**Kick-off: tracked robotic lawn mower**

We need a tracked robotic mower for a garden brand that sells only online. Its customers have steep, bumpy lawns where wheeled robots slip, and they don't want to bury a boundary wire. We plan 10,000 a year.

**Work**
- Cut at least 350 mm wide, at heights from 35 to 90 mm, set by power.
- Blade speed up to 6,000 rpm.
- Climb 45 degrees, and stay parked there with the power off.
- Travel at 0.8 m/s or more.
- Mean ground pressure under 10 kPa. Body at least 30 mm clear of the ground.
- Three hours per charge at a mean draw of 170 W.

**Interfaces and environment**
- It uses the brand's existing dock, which charges a 35.2 V (nominal) battery at 5 A. Two sprung contacts, 164 mm apart and 40 mm above the floor, press up under the nose with 10 N each.
- It lives outdoors and is hosed down: IP56.
- IEC 60335-2-107 applies. Blades must stop within 2 s, and the machine must react to lifting, collision and a manual stop.

**Delivery and ownership**
- It ships assembled. The space inside the carton's foam is 700 x 650 x 500 mm.
- Mass 40 kg at most; two people will carry it.
- Carriers drop cartons, so nothing may swing loose in transit.
- Customers change blades and clean the cutting area with ordinary hand tools, without turning the machine over. Every part that they can replace saves us a return.

**Cost and making**
- Works cost: 1,100 euros.
- The maker assembles battery garden machines. Its final line has hand tools only, so pressed or welded units must arrive finished.
- The tooling budget is tight. Left and right pieces should share a tool wherever they can.

Please come back with a layout, the drive and lift calculations, and an honest list of what needs testing.

The designer's answer:

**Fitting a wide cut into the carton**

1. **Loads.** I budget 35 kg. On 45 degrees, 35 x 9.81 x sin 45° = 243 N pulls downhill, or 121 N per track. At the belt's pitch radius of 82.5 mm, each sprocket needs 10.0 N m, driving or parked.

2. **The deck goes in front and flips upright.** A 350 mm deck between the tracks would fit (350 + 20 of walls + 208 of belts + 20 of gaps = 598 mm), but its blades could only be reached by turning the mower over. A fixed front deck makes it about 758 mm long, too long for the carton. Flipped up, the mower is about 600 x 566 x 406 mm, with its blades facing the user.

3. **Two blades, not one.** A single 350 mm blade needs a chamber about 150 mm deeper, and the upright deck would reach 556 mm. Two 199 mm blades on axes 207 mm apart sweep 408 mm. Their circles miss each other by 6 mm, so they need no timing, but a thin strip relies on the next pass. Staggering the axes fore and aft must close it.

**Climbing and staying put**

4. **Geared hub motors.** A stator of 100 x 15 mm gives 3 N m, too little for direct drive. A planetary set (ring 108 / sun 24 = 4.5:1, carrier fixed) gives 3 x 4.5 x 0.9 = 12 N m, and 30 N m at peak; the gears are rated at 40. A spring-applied 3.2 N m brake on the rotor holds 14.4 N m without current.

5. **Axle.** Peak belt pull is 30 / 0.0825 = 364 N; with half the weight, 172 N, the resultant is 403 N. At the 20 mm shoulder, 38 mm from the track's middle, this makes 15 N m. On 760 mm³ that is 20 MPa of bending. The drive's 30 N m twists the same section with 20 MPa of shear, which makes 40 MPa together, before belt pretension and the notch at the lead's hole, both still to be added. The axle is forged C45, hollow for the motor's lead.

6. **Belts 104 mm wide.** Pressure is 343 N / (2 x 268 x 104 mm) = 6.2 kPa. An aramid ply holds the lugs' pitch. The motor slides 12 mm forward to let the belt on and 8 mm back to take up stretch, by an M6 screw; four screws then clamp it.

7. **Frame.** Two A380 sides with 4 mm webs carry the track units. A cast front member joins them, and a plastic tub and a steel belly plate close the box.

**Raising and flipping the deck**

8. **Parallel arms, one actuator.** Arms 137 mm long keep the deck level over a cutting range of 30 to 100 mm. An 8 kg deck (estimate) asks 78.5 N x 132 mm = 10.4 N m at the top, where the actuator acts 47 mm from the shaft: 222 N, against 1,200 N rated. One actuator on the centreline, with a cross shaft, serves the cost aim better than two. Its self-locking screw holds the height. Stalled at its 1,500 N peak, it would put 750 N x 125 mm on about 600 mm³ of the front member, or 156 MPa, which is close to yield. The main board must therefore limit its current to what 600 N takes: that makes 62.5 MPa, and is still 2.7 times the 222 N asked.

9. **Hinge.** Level, the deck's weight turns it with 4.9 N m against 2 to 3 N m of washer friction, so it settles again after floating over a bump. A hand at the bumper, 244 mm away, lifts it with about 32 N. Friction alone would let go at a 1 g knock in transit, so a sprung 5 mm pin latches it upright.

**Cutting safely**

10. **Blade drives.** Each motor gives 0.48 N m up to 3,000 rpm (151 W), and 0.95 N m at peak, but not at 6,000: 597 W plus losses exceeds 17 A x 35.2 V = 598 W. Two pegs carry the blade's torque and one M10 nut clamps it. The nut's 15 kN puts 322 MPa on the spindle's 7.7 mm neck, and tightening twists it too, so the C45 must be quenched and tempered and the nut's torque worked out.

11. **Deck base.** PP-GF30, with both chambers moulded in. A welded steel deck would add weight and cost.

12. **Front wheels and bumper.** Two omni wheels trail on free arms. A Hall sensor on each bars the blades when a wheel hangs 30 mm too low, as it does when the front is lifted. Lifting the rear goes unnoticed until the deck floats past 20 degrees, so it needs its own sensor. The bumper gives 6 mm and has a sensor at each end. The red stop bar works through a hardware latch, without the computer.

**Keeping power and electronics dry**

13. **Battery.** The dock's 35.2 V means eleven 3.2 V lithium iron phosphate cells. At 15 Ah they hold 528 Wh. The pack slides in from the rear, behind a hatch.

14. **Sealed room.** An extruded heat sink is the room's floor. Four equal drive boards lie on it, and a fan blows on its fins from outside. Most outside leads end in keyed plugs under this floor.

15. **Leads.** The deck's leads follow the lift arms and bend side by side round the hinge axis, so they are as long upright as level. Motor leads have slack for the tension travel.

16. **Finding its way.** A satellite antenna sits under plastic only, behind a stereo camera; thirteen ultrasonic sensors look round the body.

**Making**

- Die casting, A380: frame, hub shells, motor housings, blade hubs. It asks for draft and 0.4 mm of stock on turned seats.
- Injection moulding: covers, tub, deck, wheels. Mostly 3 mm walls, ribs near 2 mm, rounded inside corners.
- Stamping: arms, plates, brackets and blades. Flat lift arms and knuckles serve both sides.
- Turning: axles and spindles. Extrusion: heat sink, bumper guides.
- Rubber pressing: belts, rollers, keypad.
- Bought: motor parts, gears, brakes, actuator, bearings, seals, cells, sensors and screws.

**Assembly**

1. Build hub motors, blade motors, wheels, battery and welded lift shafts aside.
2. Join the frame sides to the front member, trapping the lift shafts.
3. Fit the actuator, idlers, hub motors and brackets.
4. Fit the tub, fan, electronics and lid.
5. Walk the belts on, tension them, and add the outer plates.
6. Pin the finished deck to the arms.
7. Fit the contact carrier, plug in the leads from below, and close the belly.
8. Plug in and lower the hood, then push on the track guards.
9. Slide in the battery and shut the hatch.
10. Latch the deck upright and pack the mower with its foam block and pads.

For service, the blades come off with a 16 mm spanner and a block of wood to hold them, the battery comes out through the hatch, and the belts come off after battery, belly plate, guard and outer plate.

**Check**

The model doesn't yet have the changes to treads, balance and battery that are called for below: it still has the present treads and centre of mass, and the 15 Ah pack in its present bay. The staggered blade axes, the sensor for a lifted rear, the cut-back deck edge, the actuator's current limit, the spindles' heat treatment and the packing aren't in it either.

- Cut 408 mm wide and 30 to 100 mm high, against 350 and 35 to 90: met, but for the 6 mm strip between the blades, which the staggered axes must close.
- Blade speed 6,000 rpm: not shown. The motor is rated at 36 V and the pack gives 35.2 V, falling as it empties, so the winding must suit that; cutting torque to be tested.
- 45 degrees: torque met (12 N m rated against 10, with 30 at peak for the belts' own friction) and holding met (14.4). Grip and balance are not met yet, and are to be tested: grip needs a friction coefficient of 1, and facing downhill the deck's weight pulls the nose down. Rubber on grass stays well below 1, so before release the belts need treads that dig in, though these may mark the lawn and need more room at the deck's rear edge. The centre of mass must also move back, until it lies farther behind the front idlers' axle than above the ground, with a margin for braking. So that the mower doesn't tip backward uphill, it must lie farther ahead of the sprockets' axle than above the ground too, which keeps its height well below half the wheelbase, 268 / 2 = 134 mm.
- Speed: 117 rpm x 82.5 mm = 1.0 m/s against 0.8, met.
- Ground pressure 6.2 kPa mean, against 10: met on turf, where the treads sink in. There are no road wheels, so it peaks under idler and sprocket.
- Clearance about 36 mm with the battery's sag, against 30: met.
- Three hours: 528 / 170 = 3.1 h, met at that draw only by a new battery run empty. With a tenth held in reserve it is 2.8 h, which misses. With both blades at rated power it falls below 1.8 h. To keep that tenth, the cells must grow before release to 3 x 170 / 0.9 / 35.2 = 16.1 Ah, and more to cover ageing, which adds mass and may call for a larger pack. The present one fills its bay, which would then have to grow too.
- Dock: contacts 164 mm apart, 40 mm up, with a 5 A input, met; their 20 N is small against 343 N of weight. The raised deck has to pass over the dock before they touch, which is to be checked on its drawing and tested.
- IP56 and IEC 60335-2-107, with the 2 s blade stop and the reactions to lifting, collision and manual stop: to be tested.
- Navigation without a wire: to be tested.
- Mass: not shown. The 35 kg is a budget against 40, so the parts' masses have to be summed and the mower weighed. Its two handles must bear 172 N each, to be tested. Carton: met.
- Transit: missed without packing. The latch holds the deck, but the front wheels' arms and the blades turn freely, so the carton gets a foam block, shaped to the deck's open side, that wedges them. It has 700 - 600 = 100 mm of length to stand in. A step of the block reaches under the deck's lower edge and carries the deck in a drop, where the actuator's current limit can't help: at 1,500 / 222 = 6.8 g, the deck's weight on the locked screw would bring the front member close to yield. Foam pads fill the 650 - 566 = 84 mm left beside the mower and the 500 - 406 = 94 mm above it. Drops are to be tested with block and pads in place.
- Blade change and cleaning with hand tools: met by the upright deck.
- Final line: screws, pins, clips, plugs and parts pushed in by hand, met. Frame sides, flanks and the blades' pressing still need a tool for each hand.
- Cost: not costed; parts and work must be priced against 1,100 euros. The single actuator, moulded deck and shared plates serve it.

Weak spots:
- The front member relies on the actuator's current limit and, when the carton is dropped, on the foam under the deck. The force at which the actuator really stalls is to be tested, as the screw's friction varies.
- The deck's rear edge passes the treads by about 2 mm at the lowest cut (estimate). Tolerances can use that up, so it must be cut back.
- The blades stop 79 mm short of the deck's sides, so lawn edges need trimming.

design.py (build123d, millimetres) builds the pieces and their assembly, and ends with product, the parts list, where each made piece names the folder of its shop programs. Its other words: bodies: what moves as one, the first standing still; joins: how the copies of a body hold; joints: a tree, each at 0 in the pose drawn; stops: copies that meet at the end of a range; loops: pins that close a linkage; couples: gears, screws, belts and cables; rolls: how it runs on the floor; springs: their two ends; cables: drawn only; order: each copy with the way it comes from, and how far; show: about six seconds of the product at work; along: threaded on before the wire is fixed; bends: pressed aside as the other moves; yearly: how many are made in a year; spec: the ratings, loads, sizes and flows of such a product; drives: what moves each axis. Part 1 of 5:

FILE: design.py
"""Tracked robotic lawn mower with a flip-up twin-blade deck, standing with the deck upright for service.

x points to the mower's left, y to its rear, z up; the origin lies on the floor under the front idlers.
Pieces of the deck are drawn level: x to the right, y forward from the blade axes, z up from the chamber rim.
Pieces of the tracks and flanks are drawn with z along the axles, pointing outboard.
"""
from functools import cache
from math import acos, asin, atan, atan2, cos, degrees, hypot, pi, radians, sin, sqrt, tan

from build123d import *

SIDES = (1, -1)  # left, right
WALL, RIB = 3, 2  # of the mouldings
CORNER, ROOT = WALL / 2, 0.8  # their inside radii, between walls and at the roots of ribs and bosses
DRAFT, RIB_DRAFT, CAST_DRAFT, SHUT_OFF = 1, 0.6, 2, 4  # the last where a mould's halves shut on each other
SEAM = 0.3  # between covers

# Tracks
TRACK_X, TRACK_WIDTH, BELT_WALL = 216, 104, 5
WHEELBASE, IDLER_R, SPROCKET_R = 268, 60, 81
TREADS, TREAD_HEIGHT = 50, 6
LUGS, TEETH, LUG_HEIGHT, LUG_ROW = 23, 12, 11, 23
CORD_DEPTH, CORD_PLY, CORD_WIDTH, CORD_TABS = 1.5, 1, 96, 10  # an endless aramid ply holds the lugs' pitch; its tabs centre it in the mould
RIM_WIDTH = 30  # the wheels' centre rims, which run between the two rows of lugs
IDLER_Z, DRIVE_Z = (r + BELT_WALL + TREAD_HEIGHT for r in (IDLER_R, SPROCKET_R))
TRACK_TILT = degrees(atan((DRIVE_Z - IDLER_Z) / WHEELBASE))
CENTRES = hypot(WHEELBASE, DRIVE_Z - IDLER_Z)
GUARD_FACE, GUARD_DEPTH, GUARD_EDGE, GUARD_RADII = 51, 15, 6, (53, 72)
WASHER, GUARD_PEG, GROMMET_HOLE = 1.6, 10, 16  # the guard's pegs push into two grommets
BRACKET_AT, BRACKET_WIDTH, BRACKET_HALF, BRACKET_FOOT, SHEET = 122, 60, 20, 39, 2.5
BRACKET_HOLES = [(u, v) for u in (-18, 18) for v in (-8, 8)]
PLATE_HOLES = [(u, v) for u in (-19, 19) for v in (-31, 31)]
PLATE_Z = 39
TENSION = (-8, 12)  # travel of the hub motor, back and forward
CLAMP_HOLES = [(u, v) for u in (-14, 14) for v in (-17, 17)]
TENSION_PLATE, CABLE_HOLE = 5, 16

# Geared hub motors, along the axle from the middle of the track: stator, brake, rotor's web, gears
AXLE_FLANGE_D, AXLE_FLANGE, AXLE_SPIGOT, AXLE_BORE, AXLE_EDGE = 60, 12, 16, 8.5, 0.3
HUB_JOINT, HUB_FLANGE, HUB_FLANGE_R, HUB_BOLT_R, HUB_SCREWS = -37, 4, 73, 68, 6
HUB_BORE, HUB_R, HUB_END, HUB_WALL = 116, 63, 33, 3.5
HUB_STACK, HUB_STATOR_D, HUB_STATOR_SEAT, HUB_STATOR_Z = (-32, -17), 100, 18, -21
BELL_D, BELL_WEB, BELL_HEXAGON, ROTOR_BEARINGS = 109, (3.3, 5.8), 30, (-13, -3)
BELL_MAGNET = 1.5  # thick; the rest of the bell's rim is their yoke
# Through the gears each brake holds 3.2 x 4.5 = 14.4 N m; 35 kg on a slope of 45 degrees asks 10.0 of each track.
BRAKE_D, BRAKE_Z, BRAKE_DISC_D, BRAKE_DISC, BRAKE_FOOT, BRAKE_BOLT_R, BRAKE_SCREWS = 71, (-16.5, 2.5), 54, (-2.1, 0.3), 7, 32.5, 3
SUN_TEETH, PLANET_TEETH, PLANETS, MODULE, GEAR_Z = 24, 42, 3, 1, (6.5, 14.5)  # the carrier stands still and the ring turns the shell
RING_TEETH = SUN_TEETH + 2 * PLANET_TEETH
PLANET_PIN, SPIDER_SEAT, SPIDER_Z, RING_KEYS, RING_KEY, RING_SKIRT = 8, 16, 15, 3, 6, 4
SUN_KEYS, SUN_KEY, SUN_KEY_R = 3, 4, 15  # the sun gear's keys lie in notches of the bell's web
SPIDER_KNURL = 0.6  # pitch of the straight knurl, DIN 82 RAA, that keeps the planet carrier from turning on the axle
HUB_INNER_BEARING, HUB_OUTER_BEARING, HUB_SEAL_Z, HUB_LEAD_Z = -38, 22, -46, -24.3
IDLER_BEARINGS, IDLER_COLLAR, IDLER_HALF = (-26, 17), 20, 32
BEARINGS = {"6904": (20, 37, 9), "6902": (15, 28, 7), "6803": (17, 26, 5), "6002": (15, 32, 9), "6001": (12, 28, 8), "688": (8, 16, 5)}
HUB_SEAL, SPINDLE_SEAL = (25, 35, 7), (15, 26, 5)
# Of each bearing only the ring that turns is tight; the other slides into place, so that no fit is made through the balls.
BEARING_FIT, SLIP_FIT, BONDED_FIT, TORQUE_FIT = 0.01, 0.01, 0.02, 0.04  # oversize in a bearing, play of a loose and of a bonded ring, oversize in a hub
END_PLAY = 0.3  # behind a floating bearing, and under a washer that clamps
PLASTIC_GRIP = 0.08  # a turned seat's undersize in a plastic wheel
CORD, RING_CHAMFER = 1.5, 2  # each motor's O-ring is crushed in the chamfer of its housing's mouth

# Frame
FRAME_X, FRAME_WALL, FRAME_IN, BELLY_Z, TUB_Z = 155, 4, 136, 42, 140
FRAME_SIDE = [(-46, 63.5, 5), (-46, BELLY_Z, 15), (320, BELLY_Z, 12), (350, 72, 20), (353, 160, 6), (331, 160, 6), (326, TUB_Z, 3), (102, TUB_Z, 4), (92, 174, 10), (46, 174, 14), (26, 154, 14), (-16, 150, 10), (-23, 128, 20), (-23, 63.5, 3)]
BELLY_HOLES, TUB_HOLES, FLANGE_HOLE_X = (58, 120, 210, 305), (122, 215, 300), 142
FLANK_HOLES = [(62, 123), (176, 131), (346, 150)]  # a driver reaches two through the track's loop and one behind it
MEMBER_HOLES, MEMBER_Z, MEMBER_Y = [(-19, 53), (16, 53)], (44, 60), (-28, 24)
MEMBER_RIBS, MEMBER_SPINE = (-104, -58, 58, 104), 7  # the long rib passes behind the actuator's eye and shares its thrust with the walls
IDLER_BOSS = (141, 158)
ADJUSTER_Y, ADJUSTER_LUG = WHEELBASE + AXLE_FLANGE_D / 2 - TENSION[0] + 9, 6
BELLY_SHEET, BELLY_Y, BEADS, BEAD_PITCH, BEAD_WIDTH, BEAD_DEPTH = 1.2, (-9.5, 322), 7, 38, 22, 2.5
CARRIER_R, CARRIER_FRONT, CARRIER_HOLES, CARRIER_HOLE_Y = 20, -46, (-122, -30, 30, 122), -18
CONTACT_X, CONTACT_WIDTH, CONTACT_SHEET, CONTACT_Y, CONTACT_WRAP, CONTACT_TAB = 82, 65, 0.8, -14, 40, 12
HATCH_Y, HATCH_TOP, HATCH_HOLE = 322.5, 169, (121, 88)

# Hood: its outline at the flanks as (y, z, corner radius, crown in y, crown in z)
CROWN = 7.5
HOOD = [(-44, 20, 0, -4, 0), (300, 20, 0, 0, 0), (372, 90, 40, 6, 0), (379, 158, 120, 6, 0), (362, 214, 90, 6, 4), (312, 264.75, 40, 2, CROWN), (14, 302, 26, -3, CROWN), (-8, 268, 60, -4, 4), (-44, 135, 150, -4, 0)]
HUMP = [(-30, 250, 0, 0, 0), (170, 250, 0, 0, 0), (170, 274, 0, 0, CROWN), (32, 313, 60, 0, CROWN), (-30, 312, 0, 0, CROWN)]
HOOD_X, HOOD_SLOPE, NOSE_TOP, NOSE_BOTTOM = 135, degrees(atan(1 / 8)), 264, 61
FLANK_X, FLANK_BEVEL, FLANK_LEAN, CREASE = FRAME_X + WALL, 38, 5, ((64, 157), (344, 199))
FLANK_HEM = [(-60, 64), (-14, 64, 4), (-14, 113, 8), (200, 113, 6), (215, 128, 6), (338, 128, 6), (350, 116, 4), (400, 116)]
FLANK_SENSORS = [(57, 253), (78, 253), (285, 201), (302, 201)]
HANDLE_AT, HANDLE_SIZE, HANDLE_DEPTH, HANDLE_EARS = (78, 198), (130, 40), 32, 74
SENSOR_D, SENSOR_DEPTH = 14, 20
REAR_SENSORS, REAR_SENSOR_Z, PORT_DIP, NOSE_SENSOR = [(-108, 358), (-80, 360), (80, 360), (108, 358)], 203, 5.5, (-20, 232)
NOSE_BOSSES = [(120, 100, -29), (120, 238, -1)]  # x, z, y of the end face
SLOT_WIDTH, SLOT_TOP, BRUSH, BRUSH_LAP = 17, 226, 2, 4  # for the lift arms, lined with brushes
CONSOLE = Plane((0, 200, 279.3 + CROWN), x_dir=(1, 0, 0), z_dir=(0, sin(radians(HOOD_SLOPE)), cos(radians(HOOD_SLOPE))))
COVER_BOSSES, LEDGE_Z = [(x, v) for x in (-116, 116) for v in (-88, 0, 74)], -27
PANEL, PANEL_AT, PANEL_SHEET, DISPLAY, DISPLAY_AT = (78, 76), 9, 1.5, (60, 36), -4
KEYS, KEY_D = [(x, 33) for x in (-27, -9, 9, 27)], 13
STOP, STOP_AT, STOP_TOP, STOP_RIM = (82, 36), 68, 9, -1
STOP_TRAVEL, STOP_SEAT, STOP_WELL, STOP_POSTS, STOP_MAGNETS = 5, -4, -10.8, (-14, 14), (-30, 30)  # a magnet at each end, over its own Hall switch
KEY_BOARD, KEY_BOARD_AT, KEY_BOARD_Z = (104, 116), 22, -16
KEY_BOARD_HOLES = [(x, v) for x in (-47, 47) for v in (-30, 44)]
DOWNPIPE_D, DOWNPIPE_END, DRAIN_AT = 15.4, -20, (0, 84)  # rain in the stop button's well falls past the key board
STRIP_X, STRIP_AT, STRIP = 116, -135, (56, 8)
SWAGE = ((117, 22, -6.05), (92, -200, -5.4))  # a step beside the hump, which fades out rearward
HUMP_HALF, HUMP_FRONT, HUMP_LEAN = 100, -12, 10
WINDOW, WINDOW_Z, WINDOW_SHEET = (150, 26), 296, 2
CAMERA_BOSSES, CAMERA_Z = [(-52, -170), (52, -170)], -9.5
ANTENNA_AT, ANTENNA_Z, ANTENNA_BASE, ANTENNA_EARS = -110, -19, 2.5, 34  # under the hump, with only plastic above it

# Tub, electronics and battery
TUB_X, TUB_Y, BAY_X, BAY_FRONT = 147, (104, 321), 81, 95
FAN, FAN_Y = 60, 215
SINK, SINK_Y, SINK_Z, SINK_BASE, SINK_FINS = (236, 206), 212, 176, 8, 15
SINK_HOLES = [(x, SINK_Y + v) for x in (-111.5, 111.5) for v in (-92, 0, 92)]
SINK_FIN, SINK_FIN_XS = 2.2, [3.5 + 9 * k for k in range(9)]
PORT_X, PORTS = 92, {"blade": 134, "sensor": 158, "charge": 182, "lift": 206, "track": 236, "battery": 270}  # through the floor of the sealed room, on both sides
FAN_PORT, BATTERY_PORT, VENT_PORT = (-PORT_X, PORTS["lift"]), (-PORT_X, PORTS["battery"]), (PORT_X, PORTS["battery"])
MOTOR_PORTS = [(side * PORT_X, PORTS[name]) for side in SIDES for name in ("blade", "track")]
SIGNAL_PORTS = [(side * PORT_X, PORTS[name]) for side in SIDES for name in ("sensor", "charge")] + [(PORT_X, PORTS["lift"])]
PLUG_D, PLUG_LENGTH, SOCKET_TOP = 14, 40, 8
LID, LID_TOP, LID_PORT = (210, 192), 240, (0, 235)
GASKET, GASKET_ROOM = 3, 2  # foam, squeezed by a third when the lid's rim seats
LID_LEADS = [(4, (0, 0)), (3, (-4, -3)), (2, (4, -3))]  # through its grommet: hood harness, camera, antenna
BOARD = 1.6
DRIVE_BOARD, DRIVE_BOARDS, PAD = (64, 84), [(x, SINK_Y + v) for x in (-35, 35) for v in (-45, 45)], 1
DRIVE_BOARD_HOLES = [(u, v) for u in (-27, 27) for v in (-37, 37)]
MOTOR_PLUG, SUPPLY_PLUG, HALL_PLUG, BUS_PLUG = (26.5, 8), (26.5, -23.5), (13, 36.5), (-1, 36.5)  # on a drive board
MAIN_BOARD, PILLAR, PACK_VOLTS = (140, 176), 25, 35.2
EDGE_PLUGS = {"track": 44, "blade": 24, "charge": 4, "lift": -21, "brake": -36, "sensor": -60}  # along the main board's sides
BUS_PLUGS = [(39, 17), (26, 17)]  # track, blade
FUSE_PEG, CHARGE_TERMINALS = (-38.1, 73.75), [(side * 62, EDGE_PLUGS["charge"]) for side in SIDES]
BATTERY_TERMINALS, PACK_PLUG = [(-61, 70), (-61, 58)], (-33, 25)  # plus and minus; the pack's key line and CAN
MODULES = {"Vision computer": ((-22, -50), (70, 56), 16), "RTK receiver": ((38, -52), (34, 44), 6)}  # place, size, height
HOOD_PLUG_AT, SENSOR_PLUGS, STRIP_PLUG_AT = 48, (-19, -9, 1, 11, 21, 31, 57), (28, -30)  # under the key board
CELL_D, CELL_LENGTH, CELL_PITCH, LINK_SHEET = 33.3, 140, 34.6, 1
CELLS = [((k - 5) * CELL_PITCH / 2, (k % 2 - 0.5) * CELL_PITCH * sqrt(3) / 2) for k in range(11)]
PACK, PACK_HEIGHT, PACK_Y, HOLDER_D, HOLDER_WIDTH, SOCKET_AT, RELIEF_AT = (160, 226), 83, 209, 37, 12, (-10, 66), (30, 66)
BMS = (CELL_LENGTH - 2, 180)
CELL_Z = WALL + HOLDER_D / 2 + CELL_PITCH * sqrt(3) / 4

# Lift: two pairs of parallel arms carry the knuckles, on which the deck flips
ARM_ROOT_Y, ARM_TIP_Y, ARM_ROOTS, ARM_RISE = 70, -62, (160, 105), 35
ARM_LENGTH = hypot(ARM_ROOT_Y - ARM_TIP_Y, ARM_RISE)
ARM_ANGLE = degrees(asin(ARM_RISE / ARM_LENGTH))
ARM_X, ARM_SHEET, SHAFT_D, JOURNAL_D, PIN_D, BUSH_WALL = 77, 5, 14, 12, 8, 1
SHAFT_BOSS = 139
KNUCKLE_X = ARM_X + ARM_SHEET + BUSH_WALL
ACTUATOR_FOOT, ACTUATOR_HEAD, EYE_WIDTH, LEVER_SHEET = (-4, 66), (42, 235), 16, 5
# The hinge's nuts are set to 255 N each. Their friction, 2 to 3 N m, only damps the deck: level, its weight turns it with 4.9 N m, so it floats.
FRICTION_WASHER, CHEEK, DISC_STACK, HINGE_SENSOR = 1, 3, 1.9, (-23, -12)  # the sensor sees the knuckle up to 20 degrees of float
LATCH_AT, LATCH_PIN, LATCH_STROKE = (-12, 14), 5, 5  # upright, a sprung pin drops into the left knuckle
HARNESS_X = 50  # the deck's leads cross the hinge here, clear of the latch's knob
HARNESS_LOOP = 4  # they bend round its axis so far outside it that they are as long upright as level

# Deck
DECK = Plane((0, -196, 228), x_dir=(-1, 0, 0), z_dir=(0, 1, 0))
FLIP_AT, FLIP_RANGE, FLIP_STOP = (-66, 70), 90, 17
BLADE_X, BLADE_LENGTH, BLADE_WIDTH, BLADE_SHEET, BLADE_STEP, BLADE_WING = 103.5, 199, 30, 2.5, 3, 11
BLADE_ANGLES = (-20.5, 67.5)  # left, right: from the mower's left, toward its front
BLADE_PEG, BLADE_PEG_D = 19, 7
HUB_FACE, DRUM_R, DISC_R, DISC_Z, DISH_R, HUB_FINS, HUB_VANES = 13.5, 36, 63, 36, 46, 9, 12
VANE_R = 58  # the vanes' tips pass 3 mm inside the heads of the hinges' screws
ROOF, CHAMBER_R, CHAMBER_FRONT_Z, DECK_REAR, DECK_FRONT = 43, 106, 28, -112, 157
FLOOR = ROOF + WALL
CHAMBER_BLEND = 4  # a wider one would sink where it meets the plate
LINER_SEAMS, ROOF_SCREWS, STANDOFF = (182, 219, 263), [(9, -12), (9, 4), (172, 64)], 18  # the screws carry the harness's standoffs
CHUTE_FRONT, CHUTE_IN, CHUTE_X, CHUTE_Z = -46, 147, 268, 54
DECK_PLAN = [(272, DECK_REAR), (272, -52, 30), (283, -24, 40), (283, 30, 60), (271, 66, 60), (271, 120)]
DECK_NOSE = [(260, 100), (260, DECK_FRONT, 32)]
DECK_TOP = [(-130, 106), (-40, 109, 300), (52, 109, 120), (180, 66)]
DECK_BEVEL = 8
REAR_BEVEL = 5  # lets the cover's rear edge swing past the treads at the lowest cut
SKIRT_HEM = [(-48, FLOOR + SEAM), (-43, 13), (-10, 16, 60), (32, 16, 50), (72, 5.5, 10), (118.3, 5.5), (120.5, FLOOR + SEAM)]
RECESS, RECESS_Z = [(134, -130), (86, -24, 32)], 96
BUMP_X, VENTS, VENT_PITCH, VENT_AT, VENT = 187, 14, 4.1, (-105, 82), (2.1, 25)
TOWERS = [(38, -96, 0, 80), (208, -78, ROOF, 92), (44, 119, ROOF, 71), (178, 119, ROOF, 74)]  # x, y, foot, top
HINGE_BASE, HINGE_HOLES, HINGE_FOOT, HINGE_HOLE_X = (-96, -56), (-85, -66), 24, 16
BUMPER_X, BUMPER_Y, BUMPER_Z, BUMPER_R, BUMPER_FLANGE, BUMPER_TRAVEL = 277, (130, 178), (6, 55), 47, 15, 6
GUIDE_X, GUIDE_Y, GUIDE_Z, GUIDE_TOP, GUIDE_HOLES = 199, (113, 150), 16.3, 21.8, [(209, 119), (209, 132)]  # their backs also bear the rod's ends
GUIDE_PIN = 50
STRAP_HOLES, STRAP_X, STRAP_END, STRAP_SHEET = [(210, 168), (222, 168)], 221, 115, 1.5
ROD_AT, ROD_D, FINS, FIN_PITCH, FIN_SHEET = (144, 26), 8, 8, 44.5, 3
SENSOR_LENGTH, SENSOR_NUT, BUMPER_SENSOR, MAGNET_LEAD = 18, 2.5, (STRAP_X, 123, 16), 2.5  # the magnet rests behind the sensor's axis, so that half the travel trips it
# Each wheel arm has its own half of the rod, with a magnet across it under a linear Hall sensor. At the highest cut the wheels hang
# 70 mm, and their stop is at 108; the blades are barred when either wheel hangs 30 mm lower than the cutting height asks
ROD_GAP, ROD_MAGNET, DROP_SENSOR = 0.25, 3, (168, ROD_AT[0], 35)
FIN = [(0, 2.5), (-17, 1, 30), (-35, -14, 30), (-41, -32, 4), (-18, -23, 44), (1.5, -3)]
CLAMP_X, CLAMP_Y, CLAMP_SCREWS = (124.5, 153.5), (112, 153), [(139, 119), (139, 131)]
OMNI_AT, OMNI_R, OMNI_TOE, OMNI_SWING, OMNI_ARM, OMNI_OFFSET, OMNI_BEND = (240, 35, 34), 55, 16, 70, 4, 19.5, 128
ROLLERS, OMNI_HALF, OMNI_PLATE, OMNI_SCREW_R, OMNI_SCREW_SEAT = 5, 7, 4.5, 15.5, 3
BIG_ROLLER, SMALL_ROLLER, ROLLER_PIN = (35, 21, 30), (21, 13, 20), 3  # diameter, length, length of its pin

# Blade motors, as heights in the deck
MOTOR_BORE, MOTOR_R, MOTOR_FLANGE_R, MOTOR_JOINT, MOTOR_TOP, MOTOR_STACK = 70, 38.5, 50, 52, 100, (62, 84)
MOTOR_BOLT_R, MOTOR_SCREWS, ROTOR_D, ROTOR_SEAT = 45, 3, 42, 16
MOTOR_FINS, MOTOR_LUGS, MOTOR_LUG_R, AIR_GAP = 24, 4, 58.5, 3  # each motor hangs by its lugs in a hole of the roof; air passes down round its flange
SPINDLE_BEARINGS, SPINDLE_END, SPINDLE_SHOULDER, SPINDLE_EDGE, WAVE_WASHER = (39, 87), -1.5, 30, 0.3, 1.2
THRUST_WASHER = (12, 26, 2.75)  # spreads the blade nut's 15 kN from the spindle's shoulder over 190 mm2 of the hub
HUB_TOP = SPINDLE_SHOULDER - THRUST_WASHER[2]
DRIVE_PIN_Z = HUB_TOP - 3


# ---------------------------------------------------------------- sketches
def outline(corners):
    """A face through corners (u, v) or (u, v, radius)."""
    if sum(a[0] * b[1] - b[0] * a[1] for a, b in zip(corners, [*corners[1:], corners[0]])) < 0:
        corners = corners[::-1]
    points, runs = [Vector(*c[:2]) for c in corners], []
    for k, corner in enumerate(corners):
        here, radius = points[k], corner[2] if len(corner) > 2 else 0
        back, on = (points[k - 1] - here).normalized(), (points[(k + 1) % len(points)] - here).normalized()
        if radius > 0:
            half = acos(back.dot(on)) / 2
            reach, bulge = radius / tan(half), radius / sin(half) - radius
            runs.append((here + back * reach, here + (back + on).normalized() * bulge, here + on * reach))
        else:
            runs.append((here,))
    with BuildSketch() as sketch:
        with BuildLine():
            for run, following in zip(runs, runs[1:] + runs[:1]):
                if len(run) == 3:
                    ThreePointArc(*run)
                Line(run[-1], following[0])
        make_face()
    return sketch.face()


def inset(corners, by):
    """The corners of an anticlockwise outline, moved inward."""
    moved = []
    for k, corner in enumerate(corners):
        before, here, after = (Vector(*corners[(k + step) % len(corners)][:2]) for step in (-1, 0, 1))
        a, b = (Vector(-d.Y, d.X).normalized() for d in (here - before, after - here))
        point = here + (a + b) * (by / (1 + a.dot(b)))
        radius = corner[2] if len(corner) > 2 else 0
        moved.append((point.X, point.Y, radius and max(radius - by * (1 if a.cross(b).Z > 0 else -1), 1)))
    return moved


def symmetric(corners):
    """Corners on the +u side, from low v to high, completed by their mirror image."""
    return [*corners, *((-u, *rest) for u, *rest in reversed(corners))]


def either_side(points):
    return [(side * u, *rest) for side in SIDES for u, *rest in points]


def ring_of(count, radius, start=0):
    return [(radius * cos(a := radians(start + 360 * k / count)), radius * sin(a)) for k in range(count)]


def discs(diameter, centres=((0, 0),)):
    with BuildSketch() as sketch:
        Circle(diameter / 2)
    return [Pos(*centre[:2]) * sketch.face() for centre in centres]


def block(u0, u1, v0, v1, radius=0):
    return outline([(u0, v0, radius), (u1, v0, radius), (u1, v1, radius), (u0, v1, radius)])


def panel(size, centre=(0, 0), radius=0, grow=0):
    (u, v), (half_u, half_v) = centre, (s / 2 + grow for s in size)
    return block(u - half_u, u + half_u, v - half_v, v + half_v, radius and radius + grow)


def link(start, start_r, end, end_r=None):
    """Two circles and the tangents between them: a slot, a lever or a teardrop."""
    end_r, a, b = end_r or start_r, Vector(*start), Vector(*end)
    way = (b - a).normalized()
    side = degrees(acos((start_r - end_r) / (b - a).length))
    up, down = way.rotate(Axis.Z, side), way.rotate(Axis.Z, -side)
    with BuildSketch() as sketch:
        with BuildLine():
            ThreePointArc(a + up * start_r, a - way * start_r, a + down * start_r)
            Line(a + down * start_r, b + down * end_r)
            ThreePointArc(b + down * end_r, b + way * end_r, b + up * end_r)
            Line(b + up * end_r, a + up * start_r)
        make_face()
    return sketch.face()


def bar(start, end, thickness=RIB):
    """The footprint of a straight rib."""
    a, b = Vector(*start), Vector(*end)
    half = (b - a).normalized().rotate(Axis.Z, 90) * (thickness / 2)
    return outline([(p.X, p.Y) for p in (a - half, b - half, b + half, a + half)])


def around(count, face, start=0):
    return [Rot(Z=start + 360 * k / count) * face for k in range(count)]


def hexagon(across_flats):
    return outline(ring_of(6, across_flats / sqrt(3)))


# ---------------------------------------------------------------- features of the part that is being built
def pad(faces, start, end, draft=0, on=Plane.XY, mode=Mode.ADD):
    """Extrudes faces from start to end along the normal of a plane; they narrow toward the end by the draft."""
    faces = [face if face.normal_at().Z > 0 else -face for face in (faces if isinstance(faces, list) else [faces])]
    with BuildPart() as feature:
        extrude(faces, amount=abs(end - start), taper=draft, clean=False)
        if end < start:
            mirror(about=Plane.XY, mode=Mode.REPLACE)
    return add(on.offset(start).location * feature.part, mode=mode)


def pocket(faces, start, end, draft=0, on=Plane.XY):
    return pad(faces, start, end, draft, on, Mode.SUBTRACT)


def core_out(faces, start, end, draft, radius=CORNER, on=Plane.XY):
    """A pocket whose floor meets its walls with a radius."""
    with BuildPart() as room:
        pad(faces, start, end, draft)
        fillet(room.edges().group_by(Axis.Z)[0 if end < start else -1], radius)
    return add(on.location * room.part, mode=Mode.SUBTRACT)


def trim(faces, start, end, draft=0, on=Plane.XY):
    return pad(faces, start, end, draft, on, Mode.INTERSECT)


def spin(profile, mode=Mode.ADD, at=((0, 0),)):
    """Revolves a half section of corners (r, z) or (r, z, radius) about z, at each centre."""
    with BuildPart() as feature:
        revolve(Plane.XZ.location * outline(profile), axis=Axis.Z)
    return add([Pos(*centre) * feature.part for centre in at], mode=mode)


def stepped(steps, end, edge=0.5, bore=0):
    """The half section of a shaft with steps (diameter, where it begins); each edge that leads in is broken."""
    profile = [(bore / 2, steps[0][1])]
    sizes = [0, *(d for d, _ in steps), 0]
    for k, ((d, start), stop) in enumerate(zip(steps, [z for _, z in steps[1:]] + [end])):
        profile += [(d / 2 - edge, start), (d / 2, start + edge)] if edge and d > max(sizes[:k + 1]) + 2 * edge else [(d / 2, start)]
        profile += [(d / 2, stop - edge), (d / 2 - edge, stop)] if edge and d > max(sizes[k + 2:]) + 2 * edge else [(d / 2, stop)]
    return [*profile, (bore / 2, end)]


def drill(holes):
    """Holes (at, along, diameter, depth); a tapped one is drawn at its thread's diameter."""
    add([Solid.make_cylinder(diameter / 2, depth, Plane(at, z_dir=along)) for at, along, diameter, depth, *_ in holes], mode=Mode.SUBTRACT)


def inside_corners(part, least=0):
    """The edges, of at least that length, along which two faces meet in a sharp hollow."""
    before, corners = {}, ShapeList()
    for face in part.faces():
        for edge in face.edges():
            if edge in before and edge.length > least:
                middle = edge @ 0.5
                if face.normal_at(middle).cross(before[edge].normal_at(middle)).dot(edge % 0.5) < -0.5:
                    corners.append(edge)
            before[edge] = face
    return corners


def upright_corners(part, least=12):
    return [edge for edge in inside_corners(part, least) if edge.bounding_box().size.Z > least]


def rooted(level, *sets, radius=ROOT):
    """Sets (faces, end) of ribs and bosses that stand on one level, with their roots and crossings rounded."""
    ground, under = panel((800, 800)), level + (1 if sets[0][1] < level else -1)
    with BuildPart() as feature:
        pad(ground, level, under)
        for faces, end in sets:
            pad(faces, level, end, RIB_DRAFT)
        fillet([edge for edge in inside_corners(feature) if edge.bounding_box().size.Z > 1 or abs(edge.center().Z - level) < 0.01], radius)
        pocket(ground, level, under)
    return add(feature.part)


def mirrored(shape, about=Plane.XY):
    with BuildPart() as part:
        add(shape)
        mirror(about=about, mode=Mode.REPLACE)
    return part.part


FRONT = Plane((0, 0, 0), x_dir=(1, 0, 0), z_dir=(0, -1, 0))  # u = x, v = z; its normal points to -y
SIDE = Plane.YZ  # u = y, v = z; its normal points to +x
TAPPED = "tapped"
CLINCH = {3: (4.2, 6.3, 1.5), 5: (6.4, 8.7, 2)}  # self-clinching nuts: hole, body, height
PILOT, SMALL_PILOT = 3.4, 2.3  # for 4.2 and 2.9 thread-forming screws


# ---------------------------------------------------------------- track units
def belt_places(count, phase=0):
    """Evenly spaced places on the inside of the belt, from its rear end: x along the belt, y outward."""
    wrap = pi / 2 + radians(TRACK_TILT)
    rear, run, front = (SPROCKET_R + CORD_DEPTH) * wrap, WHEELBASE, (IDLER_R + CORD_DEPTH) * (pi - wrap)
    half, places = rear + run + front, []
    for k in range(count):
        s = 2 * half * (k + phase) / count
        s, hand = (s, 1) if s <= half else (2 * half - s, -1)
        angle = wrap * min(s / rear, 1) + (pi - wrap) * max(s - rear - run, 0) / front
        share = min(max((s - rear) / run, 0), 1)
        radius = SPROCKET_R + (IDLER_R - SPROCKET_R) * share
        places.append(Pos(CENTRES * (1 - share) + radius * cos(angle), hand * radius * sin(angle)) * Rot(Z=hand * degrees(angle) - 90))
    return places


def frustum(foot, top, height):
    """A block that stands on y = 0 and tapers from its foot (x, z) to its top."""
    (foot_x, foot_z), (top_x, top_z) = foot, top
    Wedge(foot_x, height, foot_z, (foot_x - top_x) / 2, (foot_z - top_z) / 2, (foot_x + top_x) / 2, (foot_z + top_z) / 2, align=(Align.CENTER, Align.MIN, Align.CENTER))


def belt_line(depth):
    return link((0, 0), IDLER_R + depth, (CENTRES, 0), SPROCKET_R + depth)


@cache
def make_track_cord():
    with BuildPart() as part:
        pad(belt_line(CORD_DEPTH + CORD_PLY / 2), -TRACK_WIDTH / 2, TRACK_WIDTH / 2)
        pocket(belt_line(CORD_DEPTH - CORD_PLY / 2), -TRACK_WIDTH, TRACK_WIDTH)
        with BuildPart(mode=Mode.INTERSECT):
            pad(belt_line(BELT_WALL), -CORD_WIDTH / 2, CORD_WIDTH / 2)
            pad([place * panel((4, 2 * BELT_WALL)) for place in belt_places(CORD_TABS, 0.5)], -TRACK_WIDTH, TRACK_WIDTH)
    return part.part


def track_form():
    root = 0.6  # ribs and lugs begin inside the wall
    with BuildPart() as part:
        pad(belt_line(BELT_WALL), -TRACK_WIDTH / 2, TRACK_WIDTH / 2)
        pocket(belt_line(0), -TRACK_WIDTH, TRACK_WIDTH)
        with Locations([place * Pos(Y=BELT_WALL - root) for place in belt_places(TREADS)]):
            frustum((12, TRACK_WIDTH - 1), (4, 56), TREAD_HEIGHT + root)
        for phase, row in ((0, LUG_ROW), (0.5, -LUG_ROW)):  # staggered drive lugs
            with Locations([place * Pos(0, root, row) * Rot(Z=180) for place in belt_places(LUGS, phase)]):
                frustum((18, 14), (9, 10), LUG_HEIGHT + root)
    return part.part


def make_track():
    """An endless rubber belt, cured round its cord."""
    with BuildPart() as part:
        add(track_form())
        add(make_track_cord(), mode=Mode.SUBTRACT)
    return part.part


def rounded(face, radius):
    """The face, with each corner that points outward rounded."""
    return Face(face.outer_wire().offset_2d(-radius).offset_2d(radius))


def make_sprocket():
    inboard, outboard, ring_r, tip = HUB_JOINT + HUB_FLANGE, LUG_ROW + 7, HUB_R + WALL - 0.15, SPROCKET_R - 2.15
    bosses, hollow = ring_of(HUB_SCREWS, HUB_BOLT_R), [(ring_r - 0.35, 9.2, CORNER), (SPROCKET_R - 4.5, 7.4, CORNER)]
    hollow = [*((u, -v, r) for u, v, r in hollow), *reversed(hollow)]
    round_boss = [*hollow, (hollow[0][0], 4, CORNER), (HUB_BOLT_R + 4, 4, 3.9), (HUB_BOLT_R + 4, -4, 3.9), (hollow[0][0], -4, CORNER)]
    with BuildSketch() as teeth:  # where they leave the rim
        add([*discs(2 * ring_r), *around(TEETH, outline([(ring_r - 2, -11.85), (tip, -9.35, 3), (tip, 9.35, 3), (ring_r - 2, 11.85)]))])
        fillet([corner for corner in teeth.vertices() if hypot(corner.X, corner.Y) < ring_r + 0.1], CORNER)
    with BuildSketch() as gaps:
        Circle(SPROCKET_R - WALL)
        add(teeth.sketch, mode=Mode.SUBTRACT)
    with BuildPart() as part:
        for end, start, hollows in ((inboard, 0, (round_boss, hollow)), (outboard, 180 / TEETH, (hollow, hollow))):
            way = 1 if end > 0 else -1
            rim, web = way * RIM_WIDTH / 2, way * WALL / 2
            pad(discs(2 * SPROCKET_R), 0, rim, DRAFT)
            core_out(around(TEETH, rounded(gaps.faces()[0], CORNER), start), rim, web, RIB_DRAFT, 1.2)
            pad(Rot(Z=start) * teeth.face(), rim, end, RIB_DRAFT)
            core_out([face for k in (0, 1) for face in around(HUB_SCREWS, outline(hollows[k]), start + 360 * k / TEETH)], end, web, RIB_DRAFT, 1)
            gate_flat(SPROCKET_R, 0, rim)
        pocket(discs(PILOT, bosses), inboard, inboard + 15)
        pocket(discs(3.9, bosses), WALL, inboard + 15, RIB_DRAFT)
        pocket(discs(2 * HUB_R + 0.3), inboard, outboard, DRAFT)  # sits on the shell's taper
    return part.part


@cache
def idler_moulding():
    _, seat, width = BEARINGS["6002"]
    half, drum_r, ring_r, hub_r, spokes = IDLER_BEARINGS[1] + width, 47, 33, seat / 2 + 3.5, 12
    with BuildPart() as part:
        for radius, thickness, height in ((IDLER_R, 3.5, RIM_WIDTH / 2), (drum_r, 2.8, IDLER_HALF), (ring_r, 2.4, 29)):
            pad(discs(2 * radius), 0, height, RIB_DRAFT)
            pocket(discs(2 * (radius - thickness + 0.5)), height, WALL / 2, RIB_DRAFT)
        pad(discs(2 * hub_r), 0, half, RIB_DRAFT)
        pad(around(spokes, bar((hub_r - 1, 0), (drum_r - 1, 0), 2.2)), 0, half, RIB_DRAFT)
        pad(around(spokes, bar((drum_r - 1, 0), (IDLER_R - 1, 0), 2.2), 180 / spokes), 0, RIM_WIDTH / 2 - 1, RIB_DRAFT)
        fillet(inside_corners(part, 4), 1.1)
        spin([(0, 0), (seat / 2 - 1.8, 0), (seat / 2 - 1.5, half - width + STOCK), (seat / 2 - 0.6, half - width + STOCK), (seat / 2 - STOCK, half), (0, half)], Mode.SUBTRACT)
        mirror(about=Plane.XY)
    return part.part


def make_idler():
    with BuildPart() as part:
        add(idler_moulding())
        bore(IDLER_BORES)
    return part.part


IDLER_END = IDLER_BEARINGS[1] + BEARINGS["6002"][2]
IDLER_BORES = [(BEARINGS["6002"][1] - PLASTIC_GRIP, way * IDLER_END, way * IDLER_BEARINGS[1]) for way in (1, -1)]
IDLER_AXLE = [(12, IDLER_BOSS[0] - 20 - TRACK_X), (9.4, IDLER_BOSS[0] - 1 - TRACK_X), (11.98, IDLER_BOSS[0] + 2 - TRACK_X), (IDLER_COLLAR, IDLER_BOSS[1] - TRACK_X), (15 - SLIP_FIT, IDLER_BEARINGS[0])]
IDLER_AXLE_END, END_THREAD = IDLER_END - END_PLAY, 14


def tapped_end(z, way, size, core, depth):
    """The half section of a blind tapped hole, with the drill's run-out and point."""
    return [(0, z), (size / 2, z), (size / 2, z + way * depth), (core / 2, z + way * depth), (core / 2, z + way * (depth + size / 2)), (0, z + way * (depth + size / 2 + 0.3 * core))]


def make_idler_axle():
    with BuildPart() as part:
        spin(stepped(IDLER_AXLE, IDLER_AXLE_END))
        spin(tapped_end(IDLER_AXLE_END, -1, 6, 5, END_THREAD), Mode.SUBTRACT)
    return part.part


AXLE_SEAT = FRAME_X - TRACK_X
CIRCLIP_Z = HUB_INNER_BEARING + BEARINGS["6904"][2]
HUB_AXLE = [(AXLE_SPIGOT, AXLE_SEAT - 3.5), (AXLE_FLANGE_D, AXLE_SEAT), (HUB_SEAL[0], AXLE_SEAT + AXLE_FLANGE), (20 - SLIP_FIT, HUB_INNER_BEARING),
            (HUB_STATOR_SEAT + TORQUE_FIT, HUB_STATOR_Z), (17 - BONDED_FIT, ROTOR_BEARINGS[0]), (SPIDER_SEAT + TORQUE_FIT, SPIDER_Z), (15 - SLIP_FIT, HUB_OUTER_BEARING)]
HUB_AXLE_END, AXLE_BORE_END = HUB_OUTER_BEARING + BEARINGS["6902"][2], HUB_LEAD_Z + 3
AXLE_HOLES = [
    *(((u, v, AXLE_SEAT), (0, 0, 1), 6, AXLE_FLANGE, TAPPED) for u, v in CLAMP_HOLES),
    ((AXLE_FLANGE_D / 2, 0, AXLE_SEAT + AXLE_FLANGE / 2), (-1, 0, 0), 6, AXLE_FLANGE_D / 2 - 2, TAPPED),  # for the adjuster
    ((-10, 0, HUB_LEAD_Z), (1, 0, 0), 6, 9),  # the lead's cores come out here
]


def hub_axle_forging():
    foot, (low, high) = HUB_AXLE[0][1] - 1.2, (AXLE_SEAT - 1.2, AXLE_SEAT + AXLE_FLANGE + 1.2)
    r = AXLE_FLANGE_D / 2 + 1.2
    return turned([(0, foot), (9.5, foot, 1.5), (10, low, 1.5), (r, low, 2), (r + 0.7, (low + high) / 2), (r, high, 2), (15.3, high, 4), (9, HUB_AXLE_END + 1.2, 2), (0, HUB_AXLE_END + 1.2)])


def make_hub_axle():
    with BuildPart() as part:
        spin(stepped(HUB_AXLE, HUB_AXLE_END, AXLE_EDGE))
        spin([(9.5, CIRCLIP_Z), (11, CIRCLIP_Z), (11, CIRCLIP_Z + 1.3), (9.5, CIRCLIP_Z + 1.3)], Mode.SUBTRACT)  # DIN 471 groove
        spin([(0, HUB_AXLE[0][1]), (AXLE_BORE / 2, HUB_AXLE[0][1]), (AXLE_BORE / 2, AXLE_BORE_END), (0, AXLE_BORE_END + 0.3 * AXLE_BORE)], Mode.SUBTRACT)
        drill(AXLE_HOLES)
    return part.part


STOCK = 0.4  # left on cast faces that are machined, at their narrowest
GATE_FLAT, GRIP = 0.4, 0.02  # the bearings' seats are N7
HUB_SHELL_BORES = [(HUB_BORE, HUB_JOINT, GEAR_Z[1]), (BEARINGS["6902"][1] - GRIP, HUB_OUTER_BEARING - 1, HUB_AXLE_END + END_PLAY)]
HUB_COVER_BORES = [(BEARINGS["6904"][1] - GRIP, CIRCLIP_Z, HUB_INNER_BEARING), (HUB_SEAL[1], HUB_INNER_BEARING, HUB_SEAL_Z - 1)]


def bore(bores, lead_in=0.5):
    """Turned bores (diameter, mouth, floor), each with a lead-in."""
    for diameter, mouth, floor in bores:
        r, way = diameter / 2, 1 if floor > mouth else -1
        spin([(r - 4, mouth), (r + lead_in, mouth), (r, mouth + way * lead_in), (r, floor), (r - 4, floor)], Mode.SUBTRACT)


def cast_mouth(diameter, z):
    """The O-ring's chamfer, as cast."""
    return [(diameter / 2 - STOCK, z + RING_CHAMFER - STOCK), (diameter / 2 + RING_CHAMFER - 2 * STOCK, z)]


def hub_shell_casting():
    flange, inside, seat_r = HUB_JOINT + HUB_FLANGE, HUB_END - HUB_WALL, BEARINGS["6902"][1] / 2
    mouth = HUB_OUTER_BEARING - 1
    with BuildPart() as part:
        spin([*cast_mouth(HUB_BORE, HUB_JOINT), (HUB_FLANGE_R, HUB_JOINT), (HUB_FLANGE_R - 0.2, flange), (HUB_R, flange), (HUB_R - (HUB_END - flange) * tan(radians(DRAFT)), HUB_END, 5), (0, HUB_END),
              (0, inside), (seat_r - 3.2, inside), (seat_r - 3, HUB_AXLE_END - STOCK), (seat_r - 2 * STOCK, HUB_AXLE_END - STOCK), (seat_r - STOCK, mouth), (seat_r + 3.2, mouth), (seat_r + 3.8, inside, 2), (HUB_BORE / 2 - 1.6, inside, 2)])
        pad(around(RING_KEYS, block(HUB_BORE / 2 - 5, HUB_BORE / 2, -RING_KEY / 2, RING_KEY / 2, 1)), inside + 0.5, GEAR_Z[1] + 1, DRAFT)  # keys for the ring gear
        pocket(discs(4.5, ring_of(HUB_SCREWS, HUB_BOLT_R)), flange, HUB_JOINT)
    return part.part


def make_hub_shell():
    with BuildPart() as part:
        add(hub_shell_casting())
        bore(HUB_SHELL_BORES[:1], RING_CHAMFER)
        bore(HUB_SHELL_BORES[1:])
    return part.part


HUB_SPIGOT = (HUB_BORE - 0.04, HUB_JOINT, HUB_JOINT + 6)


def gate_flat(radius, parting, end):
    """Where a round casting or moulding is clipped from its runner."""
    pocket(block(radius - GATE_FLAT, radius + 2, -12, 12), parting, end, -RIB_DRAFT)


def hub_cover_casting():
    face, seat_r, seal_r, spigot_r, nose = HUB_JOINT - HUB_WALL, BEARINGS["6904"][1] / 2, HUB_SEAL[1] / 2, HUB_BORE / 2, HUB_SEAL_Z - 1
    with BuildPart() as part:
        spin([(seal_r - 2 * STOCK, nose), (seal_r + 4, nose), (seal_r + 4.5, face - 2, 1), (42, face - 2), (44, face), (HUB_FLANGE_R - 0.05, face), (HUB_FLANGE_R, HUB_JOINT),
              (spigot_r + STOCK + 0.2, HUB_JOINT), (spigot_r + STOCK, HUB_SPIGOT[2]), (spigot_r - 2.6, HUB_SPIGOT[2]), (spigot_r - 3, HUB_JOINT, 1), (42, HUB_JOINT), (40, HUB_JOINT - 2),
              (seat_r + 4, HUB_JOINT - 2, 1.5), (seat_r + 3.4, CIRCLIP_Z), (seat_r - STOCK, CIRCLIP_Z), (seat_r - 2 * STOCK - 0.2, HUB_INNER_BEARING + STOCK), (seal_r - STOCK, HUB_INNER_BEARING + STOCK)])
        pocket(discs(4.5, ring_of(HUB_SCREWS, HUB_BOLT_R)), face, HUB_JOINT)
        gate_flat(HUB_FLANGE_R, HUB_JOINT, face)
    return part.part


def turn_spigot(diameter, shoulder, end, lead_in=0.5):
    r = diameter / 2
    spin([(r, shoulder), (r + 2, shoulder), (r + 2, end), (r - lead_in, end), (r, end - lead_in)], Mode.SUBTRACT)


def make_hub_cover():
    with BuildPart() as part:
        add(hub_cover_casting())
        bore(HUB_COVER_BORES)
        turn_spigot(*HUB_SPIGOT)
    return part.part


BRAKE_HOLES, BRAKE_LEAD_R, STATOR_CUP = ring_of(BRAKE_SCREWS, BRAKE_BOLT_R), 22, BRAKE_BOLT_R - 3
PLANET_PLACES = ring_of(PLANETS, (SUN_TEETH + PLANET_TEETH) * MODULE / 2)


def make_hub_stator():
    """A laminated stator with 27 wound teeth and three Hall sensors, on a cup whose back carries the brake."""
    (low, high), r, teeth, seat, back, nose = HUB_STACK, HUB_STATOR_D / 2, 27, HUB_STATOR_SEAT / 2, BRAKE_Z[0], ROTOR_BEARINGS[0]
    with BuildPart() as part:
        spin([(seat, HUB_STATOR_Z), (13, HUB_STATOR_Z), (13, back - 3), (STATOR_CUP, back - 3), (STATOR_CUP, low), (r, low), (r, high), (BRAKE_D / 2, high), (BRAKE_D / 2, back), (13, back), (13, nose - 0.5), (seat + 0.8, nose - 0.5), (seat + 0.8, nose), (seat, nose)])
        pocket(around(teeth, bar((r - 3, 0), (r + 1, 0), 2), 180 / teeth), low, high)
        pad(around(teeth, block(38, r - 3, -3.6, 3.6)), low - 3.5, high + 3.5)
        pocket(discs(3, BRAKE_HOLES) + discs(6, [(-BRAKE_LEAD_R, 0)]), back, back - 8)
    return part.part


def make_hub_rotor():
    """Thirty magnets in a steel bell. Its hub takes two bearings and the sun gear, and turns the brake's disc by a hexagon."""
    (low, high), (web, top), (first, second), (_, seat, width) = HUB_STACK, BELL_WEB, ROTOR_BEARINGS, BEARINGS["6803"]
    r, skirt, poles = HUB_STATOR_D / 2 + 0.6, BELL_D / 2 - 1.5, 30
    with BuildPart() as part:
        spin([(0, web), (skirt, web), (skirt, high), (r, high), (r, low), (BELL_D / 2, low), (BELL_D / 2, top, 2), (0, top)])
        pocket(around(poles, bar((r - 1, 0), (r + BELL_MAGNET, 0), 1)), low, high)
        pad(hexagon(BELL_HEXAGON), first, web)
        pocket(discs(seat - 2), first, top)
        bore([(seat - BEARING_FIT, first, first + width), (seat - BEARING_FIT, top, second)], 0.3)
        pocket(around(SUN_KEYS, bar((0, 0), (SUN_KEY_R + 0.2, 0), SUN_KEY + SLIP_FIT)), top, web)
    return part.part


def make_brake():
    """Springs clamp the disc between armature and end plate; the coil frees it."""
    (back, front), (low, high), r, hole, room = BRAKE_Z, BRAKE_DISC, BRAKE_D / 2, 18.5, BRAKE_DISC_D / 2 + 0.5
    with BuildPart() as part:
        spin([(hole, back), (r, back), (r, front), (hole, front), (hole, high + 0.1), (room, high + 0.1), (room, low - 0.1), (hole, low - 0.1)])
        pocket(around(BRAKE_SCREWS, link((BRAKE_BOLT_R, 0), 3.4, (r + 4, 0))), front, back + BRAKE_FOOT)
        pocket(discs(3.4, BRAKE_HOLES), front, back)
    return part.part


def make_brake_disc():
    with BuildPart() as part:
        pad(discs(BRAKE_DISC_D), *BRAKE_DISC)
        pocket(hexagon(BELL_HEXAGON + 0.2), *BRAKE_DISC)
    return part.part


def make_sun_gear():
    _, seat, width = BEARINGS["6803"]
    with BuildPart() as part:
        spin(stepped([(seat - GRIP + TORQUE_FIT, ROTOR_BEARINGS[1] + width + END_PLAY), (SUN_TEETH * MODULE - 0.1, BELL_WEB[1])], GEAR_Z[1], 0.3, 17.6))
        pad(around(SUN_KEYS, bar((seat / 2 - 1, 0), (SUN_KEY_R, 0), SUN_KEY)), *BELL_WEB)
    return part.part


def make_planet_gear():
    (low, high), r, pin = GEAR_Z, PLANET_TEETH * MODULE / 2 - 0.05, PLANET_PIN / 2 + 0.03
    return turned([(pin, low + 1.2), (pin + 1.6, low + 1.2), (pin + 1.6, low), (r, low), (r, high), (pin, high)])


def make_planet_carrier():
    """Pressed onto the axle's knurl, with a headed pin for each planet."""
    seat, nose = SPIDER_SEAT / 2, HUB_OUTER_BEARING
    with BuildPart() as part:
        pad([link((0, 0), 15, at, 8) for at in PLANET_PLACES], SPIDER_Z, SPIDER_Z + 4)
        spin([(0, SPIDER_Z), (14, SPIDER_Z), (14, nose - 1.6), (seat + 1.5, nose - 1.6), (seat + 1.5, nose), (0, nose)])
        spin(stepped([(PLANET_PIN + 2.6, GEAR_Z[0]), (PLANET_PIN, GEAR_Z[0] + 1)], SPIDER_Z, 0), at=PLANET_PLACES)
        pocket(discs(SPIDER_SEAT), SPIDER_Z, nose)
    return part.part

def make_ring_gear():
    (low, high), r, outside = GEAR_Z, RING_TEETH * MODULE / 2 + 0.05, HUB_BORE / 2 - 0.03
    with BuildPart() as part:
        spin([(r, low), (outside, low), (outside, high), (r + 2, high), (r + 2, high + RING_SKIRT), (r, high + RING_SKIRT)])
        pocket(around(RING_KEYS, bar((r - 2, 0), (outside, 0), RING_KEY - 0.2)), high + RING_SKIRT, high)
    return part.part


def make_tension_plate():
    with BuildPart() as part:
        pad(outline([(-78, -18, 5), (-66, -30, 5), (36, -30, 5), (36, 30, 5), (-78, 30, 5)]), 0, TENSION_PLATE)
        pocket(discs(6.6, CLAMP_HOLES) + discs(CABLE_HOLE), 0, TENSION_PLATE)
    return part.part


BRACKET_WINDOWS = [(u, z) for u in (-11, 11) for z in (-28, 2)]


def make_track_bracket():
    """A hat section: its crown is screwed to the frame, its brim carries the outer plate."""
    crown, brim, leg = AXLE_SEAT, PLATE_Z, BRACKET_HALF
    section = symmetric([(leg, crown, 2 * SHEET), (leg, brim - SHEET, SHEET), (BRACKET_FOOT, brim - SHEET), (BRACKET_FOOT, brim), (leg - SHEET, brim, 2 * SHEET), (leg - SHEET, crown + SHEET, SHEET)])
    with BuildPart() as part:
        pad(outline(section), -BRACKET_WIDTH / 2, BRACKET_WIDTH / 2, on=SIDE)
        pocket([panel((12, 18), at, 2) for at in BRACKET_WINDOWS], -leg, leg, on=FRONT)
        pocket(discs(5.5, BRACKET_HOLES), crown, crown + SHEET)
        pocket(discs(CLINCH[5][0], PLATE_HOLES), brim, brim - SHEET)
    return part.part


GUARD_PEGS = [(12, 0), (CENTRES - 4, 0)]


def make_outer_plate():
    (front, _), (rear, _), half, wide = *GUARD_PEGS, 30, BRACKET_FOOT + 2
    edge = [(front - 30, half, 29), (BRACKET_AT - 34, half, 4), (BRACKET_AT - 28, wide, 4), (BRACKET_AT + 28, wide, 4), (BRACKET_AT + 34, half, 4), (rear + 30, half, 29)]
    with BuildSketch() as arcs:
        for u, start in ((front, 72), (front, 202), (rear, 22), (rear, 252)):
            SlotArc(Edge.make_circle(19.5, Plane((u, 0, 0)), start, start + 86), 7)
    with BuildPart() as part:
        pad(outline([*edge, *((u, -v, r) for u, v, r in reversed(edge))]), PLATE_Z, PLATE_Z + SHEET)
        windows = [panel((38, 26), (BRACKET_AT, 0), 3), *(block(u0, u1, v - 7, v + 7, 3) for u0, u1 in ((front + 22, BRACKET_AT - 32), (BRACKET_AT + 32, rear - 22)) for v in (-13, 13))]
        pocket([*windows, *arcs.faces(), *discs(GROMMET_HOLE, GUARD_PEGS), *discs(6, [(BRACKET_AT + u, v) for u, v in PLATE_HOLES])], PLATE_Z, PLATE_Z + SHEET)
    return part.part


def make_track_guard():
    (front, rear), rim, inside = GUARD_RADII, GUARD_FACE - GUARD_DEPTH, GUARD_FACE - SHEET
    r, seat, tip = GUARD_PEG / 2, PLATE_Z + SHEET, rim + 0.3
    with BuildPart() as part:
        pad(link((2, 0), front, (CENTRES - 2, 0), rear), rim, GUARD_FACE, 3)
        fillet(part.faces().sort_by(Axis.Z)[-1].edges(), GUARD_EDGE)
        with BuildPart(mode=Mode.SUBTRACT) as room:
            pad(link((2, 0), front - SHEET, (CENTRES - 2, 0), rear - SHEET), rim, inside, 3)
            fillet(room.faces().sort_by(Axis.Z)[-1].edges(), GUARD_EDGE - SHEET)
        spin([(r - 1.5, inside), (r - 1.3, tip), (r - 0.4, tip), (r + 0.3, tip + 0.9), (r + 0.43, inside)], at=GUARD_PEGS)  # 0.7 over the grommets' bores
        ribs = [bar((-22, v), (CENTRES + 30, v), 1.6) for v in (-23, 23)] + [bar((u, -45), (u, 45), 1.6) for u in (50, BRACKET_AT, 195)]
        pad(ribs, inside, seat, RIB_DRAFT)
    return part.part


# ---------------------------------------------------------------- frame
def on_track_line(u, v):
    """(y, z) of a place given along and across the line from the idler to the hub motor."""
    point = Vector(u, v).rotate(Axis.Z, TRACK_TILT)
    return point.X, point.Y + IDLER_Z


FRAME_WEB = FRAME_X - FRAME_WALL
BRACKET_SEATS = [on_track_line(BRACKET_AT + u, v) for u, v in BRACKET_HOLES]
SHAFT_SEATS = [(ARM_ROOT_Y, z) for z in ARM_ROOTS]
FLANGE_PAD, HATCH_LUG = 7, 6
FRAME_HOLES = [  # in the frame side's own coordinates: y, z, x
    *(((y, BELLY_Z, FLANGE_HOLE_X), (0, 1, 0), 5, FLANGE_PAD + 0.5, TAPPED) for y in BELLY_HOLES),
    *(((y, TUB_Z, FLANGE_HOLE_X), (0, -1, 0), 5, FLANGE_PAD + 0.5, TAPPED) for y in TUB_HOLES),
    *(((y, z, FRAME_X), (0, 0, -1), 5, 7, TAPPED) for y, z in FLANK_HOLES + BRACKET_SEATS),
    *(((y, z, FRAME_X), (0, 0, -1), 6.6, FRAME_X - FRAME_IN) for y, z in MEMBER_HOLES),
    *(((y, z, FRAME_X), (0, 0, -1), JOURNAL_D + 2 * BUSH_WALL, FRAME_X - SHAFT_BOSS, "reamed") for y, z in SHAFT_SEATS),
    ((0, IDLER_Z, IDLER_BOSS[1]), (0, 0, -1), 12, IDLER_BOSS[1] - IDLER_BOSS[0], "reamed"),
    ((ADJUSTER_Y + ADJUSTER_LUG, DRIVE_Z, FRAME_X + AXLE_FLANGE / 2), (-1, 0, 0), 6.6, ADJUSTER_LUG),
    ((HATCH_Y - 0.3, HATCH_HOLE[1], HATCH_HOLE[0]), (-1, 0, 0), 5, HATCH_LUG, TAPPED),
]


def tied(at, radius, wall):
    """A boss that runs into the wall at v = wall."""
    u, v = at
    end = v + (radius if v > wall else -radius)
    return outline([(u - radius, wall), (u + radius, wall), (u + radius, end, radius - 0.5), (u - radius, end, radius - 0.5)])


def frame_casting():
    (back, forward), sill, rail, (upper, lower) = TENSION, BELLY_Z + 1.8, TUB_Z - 1.8, SHAFT_SEATS
    ribs = [((44, sill), (44, 168)), ((100, sill), (100, TUB_Z)), ((160, sill), (160, rail)), ((44, 132), (100, 132)), ((100, 108), (160, 108)), ((8, IDLER_Z), (44, IDLER_Z)), ((0, IDLER_Z + 8), (0, 149.5)), ((44, 80), (100, 80)),
            ((-8, IDLER_Z), (-21, IDLER_Z)), ((0, IDLER_Z - 8), (0, sill)), ((6, IDLER_Z + 6), (44, 115))]
    with BuildPart() as part:
        pad(outline(FRAME_SIDE), FRAME_IN, FRAME_X, 0.8)
        pocket(outline(inset(FRAME_SIDE, 3.6)), FRAME_IN, FRAME_WEB, CAST_DRAFT)
        pad([bar(*rib, 3.4) for rib in ribs], FRAME_WEB, FRAME_WEB - 9, 3)
        pad([block(y - 7, y + 7, sill, BELLY_Z + FLANGE_PAD + 0.3, 1) for y in BELLY_HOLES] + [block(y - 7, y + 7, TUB_Z - FLANGE_PAD - 0.3, rail, 1) for y in TUB_HOLES], FRAME_WEB, FRAME_IN, CAST_DRAFT)
        pad([tied(FLANK_HOLES[0], 5.5, 132), tied(FLANK_HOLES[1], 5.5, rail), tied(FLANK_HOLES[2], 5.5, 158), *discs(11, BRACKET_SEATS)], FRAME_WEB, FRAME_X - 7, 3)
        pad([tied(at, 6.5, sill) for at in MEMBER_HOLES], FRAME_WEB, FRAME_IN, CAST_DRAFT)
        pad([tied(upper, 11, 172.2), *discs(22, [lower])], FRAME_WEB, SHAFT_BOSS, CAST_DRAFT)
        pad(discs(23, [(0, IDLER_Z)]), FRAME_WEB, IDLER_BOSS[0], CAST_DRAFT)
        pad(discs(23, [(0, IDLER_Z)]), FRAME_X, IDLER_BOSS[1], CAST_DRAFT)
        pad(block(HATCH_Y - 0.5 - HATCH_LUG, HATCH_Y - 0.1, HATCH_HOLE[1] - 9, HATCH_HOLE[1] + 9, 1), FRAME_WEB, HATCH_HOLE[0] - 7, DRAFT)
        slots = [link((WHEELBASE - forward, DRIVE_Z), AXLE_SPIGOT / 2 + 0.15, (WHEELBASE - back, DRIVE_Z))]
        slots += [link((WHEELBASE - forward - u - 1, DRIVE_Z + v), 3.6, (WHEELBASE - back + u + 1, DRIVE_Z + v)) for u, v in CLAMP_HOLES[2:]]
        pocket(slots, FRAME_WEB, FRAME_X, DRAFT)
        pocket(discs(13.2, SHAFT_SEATS), SHAFT_BOSS, FRAME_X, CAST_DRAFT)  # cored, then reamed
        pocket(discs(11.2, [(0, IDLER_Z)]), *IDLER_BOSS, CAST_DRAFT)
        pocket(discs(6, MEMBER_HOLES), FRAME_IN, FRAME_X, CAST_DRAFT)
        split(bisect_by=flank_lean(WALL + 0.1), keep=Keep.BOTTOM)
        pad(block(ADJUSTER_Y, ADJUSTER_Y + ADJUSTER_LUG, DRIVE_Z - 9, DRIVE_Z + 9, 1), FRAME_X, FRAME_X + AXLE_FLANGE + 2, RIB_DRAFT)
    return part.part
